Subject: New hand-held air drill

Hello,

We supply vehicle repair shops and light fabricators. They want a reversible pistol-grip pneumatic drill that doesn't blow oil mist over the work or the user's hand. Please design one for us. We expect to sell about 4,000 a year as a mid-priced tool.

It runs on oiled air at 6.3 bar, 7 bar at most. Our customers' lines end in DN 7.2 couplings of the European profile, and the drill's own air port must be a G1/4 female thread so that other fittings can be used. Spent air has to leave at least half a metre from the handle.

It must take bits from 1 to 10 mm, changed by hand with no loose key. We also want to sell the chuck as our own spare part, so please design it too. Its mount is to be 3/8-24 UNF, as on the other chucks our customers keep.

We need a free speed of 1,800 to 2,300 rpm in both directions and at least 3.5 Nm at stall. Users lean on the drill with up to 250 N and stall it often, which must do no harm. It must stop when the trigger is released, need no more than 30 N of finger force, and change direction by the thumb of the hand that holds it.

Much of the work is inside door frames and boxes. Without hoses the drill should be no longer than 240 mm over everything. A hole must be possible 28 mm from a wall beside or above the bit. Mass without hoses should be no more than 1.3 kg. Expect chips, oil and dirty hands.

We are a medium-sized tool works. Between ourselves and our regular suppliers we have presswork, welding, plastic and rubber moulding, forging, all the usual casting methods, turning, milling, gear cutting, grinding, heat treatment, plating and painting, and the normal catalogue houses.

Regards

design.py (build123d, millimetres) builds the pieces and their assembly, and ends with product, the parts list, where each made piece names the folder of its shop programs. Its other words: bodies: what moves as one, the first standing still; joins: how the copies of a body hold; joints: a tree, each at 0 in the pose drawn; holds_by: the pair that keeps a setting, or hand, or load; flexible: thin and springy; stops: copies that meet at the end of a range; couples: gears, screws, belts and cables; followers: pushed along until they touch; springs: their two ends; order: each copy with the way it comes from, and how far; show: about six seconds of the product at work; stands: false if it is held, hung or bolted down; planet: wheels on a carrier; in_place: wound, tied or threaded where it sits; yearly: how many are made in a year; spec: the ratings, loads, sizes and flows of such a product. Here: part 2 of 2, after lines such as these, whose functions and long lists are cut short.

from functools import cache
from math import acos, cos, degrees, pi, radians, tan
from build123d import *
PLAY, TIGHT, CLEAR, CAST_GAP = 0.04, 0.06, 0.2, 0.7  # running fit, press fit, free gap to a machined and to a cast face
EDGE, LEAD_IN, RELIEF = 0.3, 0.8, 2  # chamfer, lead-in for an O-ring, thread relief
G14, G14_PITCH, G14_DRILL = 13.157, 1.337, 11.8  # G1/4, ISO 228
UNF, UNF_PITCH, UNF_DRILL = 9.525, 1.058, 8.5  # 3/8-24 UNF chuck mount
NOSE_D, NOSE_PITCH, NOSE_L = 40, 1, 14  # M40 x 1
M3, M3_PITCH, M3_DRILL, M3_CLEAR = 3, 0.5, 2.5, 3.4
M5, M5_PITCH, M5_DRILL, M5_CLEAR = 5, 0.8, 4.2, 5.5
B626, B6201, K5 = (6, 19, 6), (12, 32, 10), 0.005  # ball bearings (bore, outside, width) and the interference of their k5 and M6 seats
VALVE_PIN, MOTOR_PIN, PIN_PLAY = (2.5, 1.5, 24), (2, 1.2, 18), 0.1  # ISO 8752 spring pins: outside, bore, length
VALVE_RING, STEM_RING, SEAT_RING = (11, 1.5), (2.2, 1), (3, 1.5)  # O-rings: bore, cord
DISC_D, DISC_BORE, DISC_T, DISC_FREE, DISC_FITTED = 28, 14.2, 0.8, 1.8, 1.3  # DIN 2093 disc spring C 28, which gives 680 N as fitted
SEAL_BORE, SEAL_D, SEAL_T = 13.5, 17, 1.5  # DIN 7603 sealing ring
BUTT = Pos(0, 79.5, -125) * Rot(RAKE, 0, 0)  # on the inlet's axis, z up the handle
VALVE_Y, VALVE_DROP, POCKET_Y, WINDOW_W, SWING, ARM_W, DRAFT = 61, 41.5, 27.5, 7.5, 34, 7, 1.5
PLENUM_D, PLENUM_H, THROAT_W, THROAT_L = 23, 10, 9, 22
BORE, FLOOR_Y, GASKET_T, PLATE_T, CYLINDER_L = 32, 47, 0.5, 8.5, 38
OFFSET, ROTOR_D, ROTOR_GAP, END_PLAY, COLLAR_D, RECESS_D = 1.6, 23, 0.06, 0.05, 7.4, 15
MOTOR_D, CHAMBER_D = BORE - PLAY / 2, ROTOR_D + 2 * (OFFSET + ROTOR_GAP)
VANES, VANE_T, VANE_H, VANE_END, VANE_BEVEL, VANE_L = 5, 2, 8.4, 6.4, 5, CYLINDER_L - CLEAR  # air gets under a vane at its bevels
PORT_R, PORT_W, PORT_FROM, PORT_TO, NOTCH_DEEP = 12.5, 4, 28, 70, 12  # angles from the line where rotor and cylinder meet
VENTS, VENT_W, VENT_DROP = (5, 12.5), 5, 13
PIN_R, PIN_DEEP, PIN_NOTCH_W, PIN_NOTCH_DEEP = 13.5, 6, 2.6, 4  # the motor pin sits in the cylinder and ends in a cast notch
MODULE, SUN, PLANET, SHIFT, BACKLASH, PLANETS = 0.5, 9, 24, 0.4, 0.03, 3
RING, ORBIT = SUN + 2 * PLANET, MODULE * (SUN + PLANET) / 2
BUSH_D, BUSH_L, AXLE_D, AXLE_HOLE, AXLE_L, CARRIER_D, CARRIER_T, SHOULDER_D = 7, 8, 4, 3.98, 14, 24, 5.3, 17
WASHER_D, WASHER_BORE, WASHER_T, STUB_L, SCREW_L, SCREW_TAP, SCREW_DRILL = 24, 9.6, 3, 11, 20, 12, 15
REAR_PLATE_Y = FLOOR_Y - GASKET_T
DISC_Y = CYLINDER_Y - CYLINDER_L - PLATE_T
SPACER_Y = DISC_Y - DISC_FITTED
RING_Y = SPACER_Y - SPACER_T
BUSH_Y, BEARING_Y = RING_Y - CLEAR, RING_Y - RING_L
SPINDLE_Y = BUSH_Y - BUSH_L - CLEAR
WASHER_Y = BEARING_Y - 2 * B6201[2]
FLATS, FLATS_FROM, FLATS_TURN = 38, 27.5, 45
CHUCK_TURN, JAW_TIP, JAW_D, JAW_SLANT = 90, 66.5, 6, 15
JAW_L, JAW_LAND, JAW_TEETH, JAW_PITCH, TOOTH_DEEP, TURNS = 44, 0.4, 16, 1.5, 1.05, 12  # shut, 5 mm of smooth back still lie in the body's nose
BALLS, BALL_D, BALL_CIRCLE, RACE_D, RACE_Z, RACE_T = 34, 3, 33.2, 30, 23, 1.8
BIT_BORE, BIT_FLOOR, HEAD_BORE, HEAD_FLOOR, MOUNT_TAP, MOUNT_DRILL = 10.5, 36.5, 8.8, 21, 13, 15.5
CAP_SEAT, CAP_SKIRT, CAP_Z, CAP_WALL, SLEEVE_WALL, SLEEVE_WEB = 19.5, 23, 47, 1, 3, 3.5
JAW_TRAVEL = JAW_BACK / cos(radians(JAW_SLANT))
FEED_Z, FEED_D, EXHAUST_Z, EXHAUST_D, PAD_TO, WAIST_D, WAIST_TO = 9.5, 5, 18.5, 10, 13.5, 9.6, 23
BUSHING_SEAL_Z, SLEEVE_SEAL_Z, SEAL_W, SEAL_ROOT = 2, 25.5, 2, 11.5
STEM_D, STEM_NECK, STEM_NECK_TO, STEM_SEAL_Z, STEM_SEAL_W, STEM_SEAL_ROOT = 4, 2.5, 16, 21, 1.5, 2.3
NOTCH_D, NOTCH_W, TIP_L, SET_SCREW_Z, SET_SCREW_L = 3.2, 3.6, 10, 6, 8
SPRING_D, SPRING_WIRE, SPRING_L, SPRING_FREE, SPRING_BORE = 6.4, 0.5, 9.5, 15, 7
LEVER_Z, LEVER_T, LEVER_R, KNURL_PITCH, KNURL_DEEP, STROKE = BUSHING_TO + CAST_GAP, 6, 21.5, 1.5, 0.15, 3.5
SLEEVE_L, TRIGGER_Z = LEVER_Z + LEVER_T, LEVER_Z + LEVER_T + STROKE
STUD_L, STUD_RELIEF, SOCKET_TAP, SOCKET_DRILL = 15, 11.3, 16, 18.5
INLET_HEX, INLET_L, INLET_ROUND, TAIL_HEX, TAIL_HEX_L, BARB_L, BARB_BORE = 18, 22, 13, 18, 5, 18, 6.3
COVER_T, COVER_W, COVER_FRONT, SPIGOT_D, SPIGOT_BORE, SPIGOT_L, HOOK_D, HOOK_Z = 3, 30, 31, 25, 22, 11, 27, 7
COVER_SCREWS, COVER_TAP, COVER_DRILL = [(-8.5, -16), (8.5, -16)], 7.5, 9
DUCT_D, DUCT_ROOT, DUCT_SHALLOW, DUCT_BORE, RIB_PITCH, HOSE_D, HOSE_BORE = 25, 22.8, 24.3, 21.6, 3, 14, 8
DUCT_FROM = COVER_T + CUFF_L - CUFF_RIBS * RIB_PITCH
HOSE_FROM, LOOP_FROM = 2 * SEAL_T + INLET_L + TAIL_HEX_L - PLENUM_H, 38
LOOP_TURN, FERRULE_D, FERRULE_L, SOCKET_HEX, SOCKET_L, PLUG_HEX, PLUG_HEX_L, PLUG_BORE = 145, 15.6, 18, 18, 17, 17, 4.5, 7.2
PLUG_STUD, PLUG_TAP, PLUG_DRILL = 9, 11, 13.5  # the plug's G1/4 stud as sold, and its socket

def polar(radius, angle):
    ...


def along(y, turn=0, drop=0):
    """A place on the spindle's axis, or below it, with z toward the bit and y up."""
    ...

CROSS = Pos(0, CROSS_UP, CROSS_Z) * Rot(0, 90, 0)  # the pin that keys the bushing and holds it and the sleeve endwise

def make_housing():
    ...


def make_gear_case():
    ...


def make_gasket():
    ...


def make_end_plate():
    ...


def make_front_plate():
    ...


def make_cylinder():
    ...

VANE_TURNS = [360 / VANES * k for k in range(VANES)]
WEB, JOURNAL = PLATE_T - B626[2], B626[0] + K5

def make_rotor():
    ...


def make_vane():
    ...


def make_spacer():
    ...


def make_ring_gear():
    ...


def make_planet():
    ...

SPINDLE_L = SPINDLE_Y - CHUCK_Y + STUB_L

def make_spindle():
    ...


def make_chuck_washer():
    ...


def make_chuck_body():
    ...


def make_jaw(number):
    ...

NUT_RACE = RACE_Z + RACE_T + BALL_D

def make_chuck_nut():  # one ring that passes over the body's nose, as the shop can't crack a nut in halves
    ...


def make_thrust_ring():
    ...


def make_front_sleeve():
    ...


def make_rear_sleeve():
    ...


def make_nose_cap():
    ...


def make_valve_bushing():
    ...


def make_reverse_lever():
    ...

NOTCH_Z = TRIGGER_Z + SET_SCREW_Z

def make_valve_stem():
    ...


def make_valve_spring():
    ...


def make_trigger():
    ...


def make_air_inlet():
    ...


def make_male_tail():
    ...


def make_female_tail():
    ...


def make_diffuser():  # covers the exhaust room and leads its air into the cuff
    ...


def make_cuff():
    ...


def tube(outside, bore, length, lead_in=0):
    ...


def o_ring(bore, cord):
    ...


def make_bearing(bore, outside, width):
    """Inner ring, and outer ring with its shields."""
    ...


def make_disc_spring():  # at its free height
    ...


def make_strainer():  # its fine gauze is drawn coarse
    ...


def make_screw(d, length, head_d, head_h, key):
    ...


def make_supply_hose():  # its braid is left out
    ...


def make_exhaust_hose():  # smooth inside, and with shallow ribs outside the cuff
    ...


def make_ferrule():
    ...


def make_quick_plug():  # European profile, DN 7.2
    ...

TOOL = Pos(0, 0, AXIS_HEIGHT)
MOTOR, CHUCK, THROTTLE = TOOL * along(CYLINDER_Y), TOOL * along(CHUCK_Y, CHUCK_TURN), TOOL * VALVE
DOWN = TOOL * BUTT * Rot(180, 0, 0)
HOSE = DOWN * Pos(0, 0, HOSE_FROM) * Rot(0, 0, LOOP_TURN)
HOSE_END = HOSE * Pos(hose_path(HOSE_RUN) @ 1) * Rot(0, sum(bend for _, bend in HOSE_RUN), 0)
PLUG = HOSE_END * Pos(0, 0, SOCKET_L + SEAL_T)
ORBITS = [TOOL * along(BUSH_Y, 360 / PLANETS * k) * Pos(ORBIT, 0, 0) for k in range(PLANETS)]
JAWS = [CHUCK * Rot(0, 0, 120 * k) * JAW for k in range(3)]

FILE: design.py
def vane_reach(turn):
    """How far from the rotor's axis a vane's edge meets the cylinder."""
    centre = polar(OFFSET, -90 - turn)
    return centre.X + ((CHAMBER_D / 2) ** 2 - (abs(centre.Y) + VANE_T / 2) ** 2) ** 0.5


if __name__ == "__main__":
    vane, planet, ferrule = make_vane(), make_planet(), make_ferrule()
    (small_inner, small_outer), (large_inner, large_outer) = make_bearing(*B626), make_bearing(*B6201)

    bush, axle, seal = tube(BUSH_D + 0.03, AXLE_D + PLAY, BUSH_L, CLEAR), tube(AXLE_D, 0, AXLE_L, EDGE), tube(SEAL_D, SEAL_BORE, SEAL_T)
    ball, cover_screw = Sphere(BALL_D / 2), make_screw(M3, 8, 5.7, 1.65, 2)
    motor_seats = [MOTOR * Pos(0, 0, z) for z in (-PLATE_T, CYLINDER_L + WEB)]
    spindle_seats = [TOOL * along(BEARING_Y - k * B6201[2]) for k in range(2)]
    assembly = Compound(children=[
        TOOL * make_housing(),  # Housing-1
        TOOL * along(0, FLATS_TURN) * make_gear_case(),  # Gear case-1
        TOOL * along(FLOOR_Y) * make_gasket(),  # Gasket-1
        TOOL * along(REAR_PLATE_Y) * make_end_plate(),  # End plate-1
        TOOL * along(DISC_Y) * Rot(0, 180, 0) * make_front_plate(),  # Front plate-1
        MOTOR * make_cylinder(),  # Cylinder-1
        MOTOR * make_rotor(),  # Rotor-1
        *[MOTOR * Rot(0, 0, turn) * Pos(vane_reach(turn), 0, CYLINDER_L / 2) * Rot(90, 0, -90) * vane for turn in VANE_TURNS],  # Vane
        *[place * small_outer for place in motor_seats],  # Motor bearing outer
        *[place * small_inner for place in motor_seats],  # Motor bearing inner
        MOTOR * Pos(0, PIN_R, PIN_DEEP - MOTOR_PIN[2]) * tube(*MOTOR_PIN, CLEAR),  # Motor pin-1
        TOOL * along(DISC_Y + (DISC_FREE - DISC_FITTED) / 2) * make_disc_spring(),  # Disc spring-1
        TOOL * along(SPACER_Y) * make_spacer(),  # Spacer-1
        TOOL * along(RING_Y) * make_ring_gear(),  # Ring gear-1
        *[place * Pos(0, 0, CLEAR) * Rot(0, 0, 180 / PLANET) * planet for place in ORBITS],  # Planet
        *[place * bush for place in ORBITS],  # Planet bush
        *[place * Pos(0, 0, BUSH_Y - BEARING_Y - AXLE_L) * axle for place in ORBITS],  # Planet pin
        TOOL * along(SPINDLE_Y) * make_spindle(),  # Spindle-1
        *[place * large_outer for place in spindle_seats],  # Spindle bearing outer
        *[place * large_inner for place in spindle_seats],  # Spindle bearing inner
        TOOL * along(WASHER_Y) * make_chuck_washer(),  # Chuck washer-1
        CHUCK * make_chuck_body(),  # Chuck body-1
        CHUCK * Pos(0, 0, HEAD_FLOOR) * make_screw(M5, SCREW_L, 8.5, 5, 4),  # Chuck screw-1
        JAWS[0] * make_jaw(0),  # Jaw A-1
        JAWS[1] * make_jaw(1),  # Jaw B-1
        JAWS[2] * make_jaw(2),  # Jaw C-1
        CHUCK * make_chuck_nut(),  # Chuck nut-1
        CHUCK * Pos(0, 0, RACE_Z) * make_thrust_ring(),  # Thrust ring-1
        *[CHUCK * Pos(0, 0, NUT_RACE - BALL_D / 2) * place * ball for place in PolarLocations(BALL_CIRCLE / 2, BALLS)],  # Ball
        CHUCK * make_front_sleeve(),  # Front sleeve-1
        CHUCK * make_rear_sleeve(),  # Rear sleeve-1
        CHUCK * make_nose_cap(),  # Nose cap-1
        THROTTLE * make_valve_bushing(),  # Valve bushing-1
        THROTTLE * Pos(0, 0, BUSHING_SEAL_Z) * o_ring(*VALVE_RING),  # Bushing O-ring-1
        THROTTLE * Rot(0, 0, SWING) * make_reverse_lever(),  # Reverse lever-1
        THROTTLE * Pos(0, 0, SLEEVE_SEAL_Z) * o_ring(*VALVE_RING),  # Sleeve O-ring-1
        THROTTLE * CROSS * Pos(0, 0, -VALVE_PIN[2] / 2) * tube(*VALVE_PIN, CLEAR),  # Valve pin-1
        THROTTLE * make_valve_stem(),  # Valve stem-1
        THROTTLE * Pos(0, 0, SEAT_RING[1] / 2) * o_ring(*SEAT_RING),  # Seat O-ring-1
        THROTTLE * Pos(0, 0, STEM_SEAL_Z) * o_ring(*STEM_RING),  # Stem O-ring-1
        THROTTLE * Pos(0, 0, TRIGGER_Z - SPRING_L) * make_valve_spring(),  # Valve spring-1
        THROTTLE * Pos(0, 0, TRIGGER_Z) * make_trigger(),  # Trigger-1
        THROTTLE * Pos(0, -NOTCH_D / 2 - SET_SCREW_L, NOTCH_Z) * Rot(90, 0, 0) * make_screw(M3, SET_SCREW_L, M3, 0, 1.5),  # Set screw-1
        DOWN * Pos(0, 0, SEAL_T - PLENUM_H) * make_air_inlet(),  # Air inlet-1
        DOWN * Pos(0, 0, SEAL_T - PLENUM_H + INLET_L - SOCKET_DRILL) * make_strainer(),  # Strainer-1
        *[place * seal for place in (DOWN * Pos(0, 0, -PLENUM_H), HOSE * Pos(0, 0, -TAIL_HEX_L - SEAL_T), PLUG * Pos(0, 0, -SEAL_T))],  # Sealing ring
        DOWN * make_diffuser(),  # Diffuser-1
        *[DOWN * Pos(x, -y, COVER_T) * cover_screw for x, y in COVER_SCREWS],  # Diffuser screw
        DOWN * Pos(0, 0, COVER_T) * make_cuff(),  # Cuff-1
        HOSE * Pos(0, 0, -TAIL_HEX_L) * make_male_tail(),  # Male tail-1

        HOSE * make_supply_hose(),  # Supply hose-1
        HOSE * Pos(0, 0, DUCT_FROM - HOSE_FROM) * make_exhaust_hose(),  # Exhaust hose-1
        *[place * ferrule for place in (HOSE, HOSE_END * Rot(180, 0, 0))],  # Ferrule
        HOSE_END * Pos(0, 0, SOCKET_L) * Rot(180, 0, 0) * make_female_tail(),  # Female tail-1
        PLUG * Rot(0, 0, 30) * make_quick_plug(),  # Quick plug-1
    ])


def at(place, z=0):
    return list((place * Pos(0, 0, z)).position)


def toward(place, way=(0, 0, 1)):
    return list((place * Pos(way)).position - place.position)


def copies(name, count):
    return [f"{name}-{k + 1}" for k in range(count)]

def put(names, way, travel=40, **more):
    return {"put": [names] if isinstance(names, str) else names, "from": way, "travel": travel, **more}


def thread(male, d, pitch, start, end, place=Pos()):
    return {"male": male, "d": d, "pitch": pitch, "from": at(place, start), "to": at(place, end)}


FRONT, REAR, BELOW = [0, -1, 0], [0, 1, 0], toward(DOWN)
JAW_NAMES = ["Jaw A-1", "Jaw B-1", "Jaw C-1"]
TURNING, CASED, ALLOY, BRASS, NYLON = "free-cutting steel 11SMnPb30", "case-hardening steel 16MnCr5", "alloy steel 42CrMo4", "brass C360", "PA6-GF30"
G14_STUD = thread(True, G14, G14_PITCH, -STUD_L, -RELIEF)
MADE = {  # material, finish, threads
    "Housing": ("aluminium A356", "#1c2224 paint",  # aged to T6 before it is machined
                thread(True, NOSE_D, NOSE_PITCH, RELIEF, NOSE_L, along(0)), thread(False, G14, G14_PITCH, PLENUM_H, PLENUM_H + SOCKET_TAP, BUTT)),
    "Gear case": ("aluminium 6061", "aluminium", thread(False, NOSE_D, NOSE_PITCH, 0, NOSE_L - 1)),  # T6, hard-anodised before its seats are cut
    "Gasket": ("card", "card"),
    "End plate": (CASED, "steel"), "Front plate": (CASED, "steel"), "Cylinder": (CASED, "steel"), "Rotor": (ALLOY, "steel"), "Vane": ("phenolic laminate", "#7a4a26 plastic"),
    "Spacer": (TURNING, "steel"), "Ring gear": (ALLOY, "steel"), "Planet": (CASED, "steel"),
    "Spindle": (ALLOY, "steel", thread(True, UNF, UNF_PITCH, SPINDLE_L - STUB_L, SPINDLE_L)), "Chuck washer": (TURNING, "blackened steel"),
    "Chuck body": ("steel C45", "steel", thread(False, UNF, UNF_PITCH, 0, MOUNT_TAP)),
    "Jaw A": (CASED, "steel"), "Jaw B": (CASED, "steel"), "Jaw C": (CASED, "steel"), "Chuck nut": (CASED, "steel"), "Thrust ring": ("bearing steel 100Cr6", "steel"),
    "Front sleeve": (NYLON, "#161c20 plastic"), "Rear sleeve": (NYLON, "#161c20 plastic"), "Nose cap": (TURNING, "chrome"),
    "Valve bushing": (BRASS, "brass"), "Reverse lever": ("zinc", "nickel"), "Valve stem": ("stainless steel 303", "stainless steel"), "Valve spring": ("spring steel", "steel"),
    "Trigger": (NYLON, "#161c20 plastic"), "Diffuser": (NYLON, "#1c2224 plastic"), "Cuff": ("rubber NBR", "black rubber"),
    "Air inlet": (TURNING, "zinc steel", G14_STUD, thread(False, G14, G14_PITCH, INLET_L - SOCKET_TAP, INLET_L)),
    "Male tail": (BRASS, "brass", G14_STUD), "Female tail": (BRASS, "brass", thread(False, G14, G14_PITCH, 0, PLUG_TAP)),
}
REDUCTION = 1 + RING / SUN

product = {
    "name": "Reversible air drill, 10 mm",
    "yearly": 4000,
    "pieces": {
        **{name: {"folder": name.lower().replace(" ", "_"), "material": material, "finish": finish, **({"threads": threads} if threads else {})}
           for name, (material, finish, *threads) in MADE.items()},
        "Motor bearing inner": {"bought": "BEARING 626"}, "Motor bearing outer": {"bought": "BEARING 626"},
        "Spindle bearing inner": {"bought": "BEARING 6201"}, "Spindle bearing outer": {"bought": "BEARING 6201"},  # 6201-2RS C3; the rubbing seals are drawn as shields
        "Ball": {"bought": "BALL 3"},
        "Set screw": {"bought": "ISO4026 M3x8"}, "Diffuser screw": {"bought": "ISO7380 M3x8"},  # both with a locking patch
        **{f"{name} O-ring": {"bought": f"ORING {bore}x{cord}", "material": "rubber NBR"}
           for name, (bore, cord) in (("Bushing", VALVE_RING), ("Sleeve", VALVE_RING), ("Seat", SEAT_RING), ("Stem", STEM_RING))},
        "Planet bush": {"bought": "oil-filled bush 4 x 7 x 8", "material": "sintered bronze", "finish": "bronze"},  # the mandrel that presses it in sizes its bore to 4.04
        "Planet pin": {"bought": "hardened and ground dowel pin 4 x 14, ISO 8734", "material": "bearing steel 100Cr6", "finish": "steel"},
        **{f"{name} pin": {"bought": f"spring pin {d} x {length}, ISO 8752", "material": "spring steel", "finish": "blackened steel"}
           for name, (d, _, length) in (("Valve", VALVE_PIN), ("Motor", MOTOR_PIN))},
        "Disc spring": {"bought": f"disc spring {DISC_D} x {DISC_BORE} x {DISC_T}, DIN 2093", "material": "spring steel", "finish": "blackened steel", "flexible": True},
        "Strainer": {"bought": "inlet strainer for G1/4, 0.2 mm gauze", "material": "stainless steel 304", "finish": "stainless steel"},
        "Chuck screw": {"bought": "left-hand socket cap screw M5 x 20", "material": "bolt steel 23MnB4", "finish": "blackened steel",
                        "threads": [thread(True, M5, M5_PITCH, 0, -SCREW_L)]},  # the thread is left-handed
        "Sealing ring": {"bought": "sealing ring 13.5 x 17 x 1.5, DIN 7603", "material": "PA6", "finish": "#5a3a20 plastic"},
        "Ferrule": {"bought": "crimp ferrule 14 x 18", "material": "stainless steel 304", "finish": "stainless steel"},
        "Quick plug": {"bought": "quick plug DN 7.2, G1/4", "material": BRASS, "finish": "brass", "threads": [thread(True, G14, G14_PITCH, -PLUG_STUD, -RELIEF)]},
        "Supply hose": {"bought": "braided PVC air hose 8 x 14, 15 bar", "material": "TPE", "finish": "#b4dcd0 plastic"},
        "Exhaust hose": {"bought": "corrugated hose, nominal bore 22", "material": "LDPE", "finish": "#b2b4b6 plastic", "flexible": True, "grams": 35},
    },
    "bodies": {
        "frame": ["Housing-1"],
        "rotor": ["Rotor-1", *copies("Motor bearing inner", 2)],
        **{f"vane {k}": [f"Vane-{k}"] for k in range(1, VANES + 1)},
        "spindle": ["Spindle-1", *copies("Planet pin", PLANETS), *copies("Spindle bearing inner", 2), "Chuck washer-1", "Chuck body-1", "Chuck screw-1",
                    "Thrust ring-1", "Rear sleeve-1", "Nose cap-1"],
        **{f"planet {k}": [f"Planet-{k}", f"Planet bush-{k}"] for k in range(1, PLANETS + 1)},
        "sleeve": ["Front sleeve-1", "Chuck nut-1", *copies("Ball", BALLS)],  # the balls roll round at half the nut's speed
        **{f"jaw {k}": [name] for k, name in enumerate(JAW_NAMES, 1)},
        "reverse": ["Reverse lever-1", "Sleeve O-ring-1"],
        "trigger": ["Valve stem-1", "Seat O-ring-1", "Stem O-ring-1", "Trigger-1", "Set screw-1"],
    },
    "joins": [
        *[[a, b, "press"] for a, b in [
            ("Valve pin-1", "Housing-1"), ("Motor pin-1", "Cylinder-1"), ("Ring gear-1", "Gear case-1"), ("Strainer-1", "Air inlet-1"),
            ("Motor bearing outer-1", "End plate-1"), *((ring, "Rotor-1") for ring in copies("Motor bearing inner", 2)),
            *((ring, "Gear case-1") for ring in copies("Spindle bearing outer", 2)),
            *((name, "Spindle-1") for name in copies("Spindle bearing inner", 2) + copies("Planet pin", PLANETS)),
            *zip(copies("Planet bush", PLANETS), copies("Planet", PLANETS)),
            ("Chuck nut-1", "Front sleeve-1"), ("Rear sleeve-1", "Chuck body-1"), ("Nose cap-1", "Chuck body-1"),
            ("Cuff-1", "Diffuser-1"), ("Exhaust hose-1", "Cuff-1")]],  # the cuff is stretched over barb and ribs
        *[[name, "Supply hose-1", "crimp"] for name in [*copies("Ferrule", 2), "Male tail-1", "Female tail-1"]],
    ],
    "joints": [
        {"name": "trigger", "type": "slide", "on": "frame", "moves": "trigger", "at": at(THROTTLE, EXHAUST_Z), "axis": REAR, "range": [0, STROKE]},  # its stem slides in the reverse sleeve
        {"name": "reverse", "type": "hinge", "on": "frame", "moves": "reverse", "at": at(THROTTLE, EXHAUST_Z), "axis": REAR, "range": [0, 2 * SWING],
         "holds_by": ["Sleeve O-ring-1", "Valve bushing-1"]},
        {"name": "rotor", "type": "hinge", "on": "frame", "moves": "rotor", "at": at(MOTOR), "axis": FRONT},
        *[{"name": f"vane {k}", "type": "slide", "on": "rotor", "moves": f"vane {k}", "at": at(MOTOR * Pos(polar(vane_reach(turn) - VANE_H / 2, turn)), CYLINDER_L / 2),
           "axis": toward(MOTOR, polar(1, turn)), "range": [vane_reach(end) - vane_reach(turn) for end in (90, -90)], "holds_by": "load"} for k, turn in enumerate(VANE_TURNS, 1)],
        {"name": "spindle", "type": "hinge", "on": "frame", "moves": "spindle", "at": at(TOOL * along(BEARING_Y)), "axis": FRONT},
        *[{"name": f"planet {k}", "type": "hinge", "on": "spindle", "moves": f"planet {k}", "at": at(place), "axis": FRONT} for k, place in enumerate(ORBITS, 1)],
        {"name": "sleeve", "type": "hinge", "on": "spindle", "moves": "sleeve", "at": at(CHUCK, CAP_Z), "axis": FRONT, "range": [0, 360 * TURNS]},
        *[{"name": f"jaw {k}", "type": "slide", "on": "spindle", "moves": f"jaw {k}", "at": at(place, JAW_L / 2), "axis": toward(place, (0, 0, -1)),
           "range": [0, JAW_TRAVEL]} for k, place in enumerate(JAWS, 1)],
    ],
    "stops": [
        {"joint": "trigger", "at": 0, "between": ["Valve stem-1", "Valve bushing-1"]}, {"joint": "trigger", "at": STROKE, "between": ["Trigger-1", "Reverse lever-1"]},
        *[{"joint": "reverse", "at": end, "between": ["Reverse lever-1", "Housing-1"]} for end in (0, 2 * SWING)],
        *[{"joint": f"jaw {k}", "at": end, "between": [name, other]} for k, name in enumerate(JAW_NAMES, 1) for end, other in ((0, JAW_NAMES[k % 3]), (JAW_TRAVEL, "Rear sleeve-1"))],
    ],
    "couples": [
        {"follows": "spindle", "drive": "rotor", "ratio": 1 / REDUCTION, "between": ["Planet-1", "Rotor-1"], "planet": True},  # the planets roll in the fixed ring gear
        *[{"follows": f"planet {k}", "drive": "rotor", "ratio": SUN / PLANET * (1 / REDUCTION - 1), "between": [f"Planet-{k}", "Rotor-1"], "planet": True} for k in range(1, PLANETS + 1)],
        *[{"follows": f"jaw {k}", "drive": "sleeve", "ratio": JAW_PITCH / cos(radians(JAW_SLANT)) / 360, "between": [name, "Chuck nut-1"]} for k, name in enumerate(JAW_NAMES, 1)],
    ],
    "followers": [{"joint": f"vane {k}", "between": [f"Vane-{k}", "Cylinder-1"], "toward": 1} for k in range(1, VANES + 1)],  # pushed out by air and centrifugal force
    "springs": [{"copy": "Valve spring-1", "from": ["reverse", at(THROTTLE, TRIGGER_Z - SPRING_L)], "to": ["trigger", at(THROTTLE, TRIGGER_Z)]}],
    "order": [
        {"group": "stem", "steps": [{"put": ["Valve stem-1"]}, put("Seat O-ring-1", FRONT, 60), put("Stem O-ring-1", FRONT, 60)]},
        {"group": "throttle", "steps": [{"put": ["Valve bushing-1"]}, put("Bushing O-ring-1", REAR), put("@stem", REAR, 60)]},
        {"group": "lever", "steps": [{"put": ["Reverse lever-1"]}, put("Sleeve O-ring-1", REAR)]},
        {"put": ["Housing-1"]},
        put("@throttle", FRONT, 80),  # pushed in by hand, and lined up with a drift through the pin's hole
        put("@lever", FRONT, 80, turn={"at": at(THROTTLE), "axis": REAR, "angle": SWING}),  # slid in level, through the slot in the pocket's side
        put("Valve pin-1", [-1, 0, 0]), put("Valve spring-1", FRONT), put("Trigger-1", FRONT), put("Set screw-1", [0, 0, -1], 20),
        {"group": "cylinder", "steps": [{"put": ["Cylinder-1"]}, put("Motor pin-1", REAR)]},
        {"group": "motor", "steps": [{"put": ["End plate-1"]}, put(["Motor bearing outer-1", "Motor bearing inner-1"], REAR), put("Rotor-1", FRONT),
                                     *[put(f"Vane-{k}", toward(MOTOR, polar(1, turn)), 20) for k, turn in enumerate(VANE_TURNS, 1)],
                                     put("@cylinder", FRONT, 80), put("Front plate-1", FRONT), put(["Motor bearing outer-2", "Motor bearing inner-2"], FRONT), put("Gasket-1", REAR)]},
        put("@motor", FRONT, 80), put("Disc spring-1", FRONT), put("Spacer-1", FRONT),
        *[{"group": f"planet {k}", "steps": [{"put": [f"Planet-{k}"]}, put(f"Planet bush-{k}", REAR)]} for k in range(1, PLANETS + 1)],
        {"group": "spindle", "steps": [{"put": ["Spindle-1"]}, put(copies("Planet pin", PLANETS), REAR),
                                       *[put([f"Spindle bearing outer-{k}", f"Spindle bearing inner-{k}"], FRONT) for k in (1, 2)]]},
        {"group": "sleeve", "steps": [{"put": ["Front sleeve-1"]}, put("Chuck nut-1", REAR), *[put(name, REAR) for name in copies("Ball", BALLS)]]},
        {"group": "chuck", "steps": [{"put": ["Chuck body-1"]}, put("Thrust ring-1", FRONT), *[put(name, toward(place, (0, 0, -1)), 70) for name, place in zip(JAW_NAMES, JAWS)],
                                     put("@sleeve", FRONT, 50, lead=JAW_PITCH, at=at(CHUCK)), put("Nose cap-1", FRONT), put("Rear sleeve-1", REAR)]},
        {"group": "gearbox", "steps": [{"put": ["Gear case-1"]}, put("@spindle", REAR, 70), put("Ring gear-1", REAR), put("Chuck washer-1", FRONT),
                                       put("@chuck", FRONT),  # tightened against a key in the spindle's rear end; its screw goes in through the opened jaws
                                       put("Chuck screw-1", FRONT, 70, aside={name: toward(place, (0, 0, -JAW_TRAVEL)) for name, place in zip(JAW_NAMES, JAWS)}),
                                       *[put(f"@planet {k}", REAR) for k in range(1, PLANETS + 1)]]},
        put("@gearbox", FRONT),
        put("Sealing ring-1", BELOW), put("Air inlet-1", BELOW), put("Strainer-1", BELOW), put("Diffuser-1", BELOW), put(copies("Diffuser screw", 2), BELOW),
        {"group": "hose", "steps": [{"put": ["Exhaust hose-1"]}, {"put": ["Supply hose-1"], "in_place": "threaded"}, put("Ferrule-1", toward(HOSE, (0, 0, -1))), put("Male tail-1", toward(HOSE, (0, 0, -1))),
                                    put("Ferrule-2", toward(HOSE_END)), put("Female tail-1", toward(HOSE_END)), put("Cuff-1", toward(HOSE, (0, 0, -1)))]},
        put("Sealing ring-2", BELOW), put("@hose", BELOW),  # the cuff is held back while the tail is tightened, then pushed over the barb
        put("Sealing ring-3", toward(PLUG)), put("Quick plug-1", toward(PLUG)),
    ],
    "show": [
        {"move": {"sleeve": 360 * TURNS}, "seconds": 1.2}, {"move": {"sleeve": 0}, "seconds": 1.2},
        {"move": {"trigger": STROKE}, "seconds": 0.2}, {"move": {"rotor": 720 * REDUCTION}, "seconds": 1.5, "steady": True}, {"move": {"trigger": 0}, "seconds": 0.2},
        {"move": {"reverse": 2 * SWING}, "seconds": 0.5},
        {"move": {"trigger": STROKE}, "seconds": 0.2}, {"move": {"rotor": 0}, "seconds": 1.5, "steady": True}, {"move": {"trigger": 0}, "seconds": 0.2},
    ],
    "stands": False,
    "spec": {
        "work": [{"drive": "rotor", "by": "fluid", "out": "spindle", "travel": 360 / REDUCTION, "newtons": 4000, "rated": 650},  # near stall at 6.3 bar
                 {"drive": "trigger", "by": "finger", "out": "trigger", "travel": STROKE, "newtons": 18}],  # the air's load on the shut valve
        "loads": [{"joint": "spindle", "newton_metres": 5}, {"joint": "sleeve", "newton_metres": 6}, {"on": "Chuck body-1", "newtons": 250, "way": REAR, "at": at(CHUCK, CAP_Z)},
                  *[{"in": name, "bar": 7} for name in ("Housing-1", "Cylinder-1", "Valve bushing-1", "Reverse lever-1", "Air inlet-1", "Male tail-1", "Female tail-1")]],
        "mates": [["Air inlet-1", "G1/4"], ["Female tail-1", "G1/4"]],
        "flows": [*[{"of": "air", "bar": 6.3, "in": at(PLUG, 20), "out": at(MOTOR * Pos(polar(PORT_R, 90 + side * PORT_TO)), NOTCH_DEEP / 2),
                     "open": {"trigger": STROKE, "reverse": lever}, "shut": {"trigger": 0, "reverse": lever}} for side, lever in ((1, 0), (-1, 2 * SWING))],
                  {"of": "air", "bar": 0.7, "in": at(MOTOR * Pos(0, -CHAMBER_D / 2), VENTS[0]), "out": at(HOSE * Pos((DUCT_BORE + HOSE_D) / 4, 0), 25)}],
    },
}
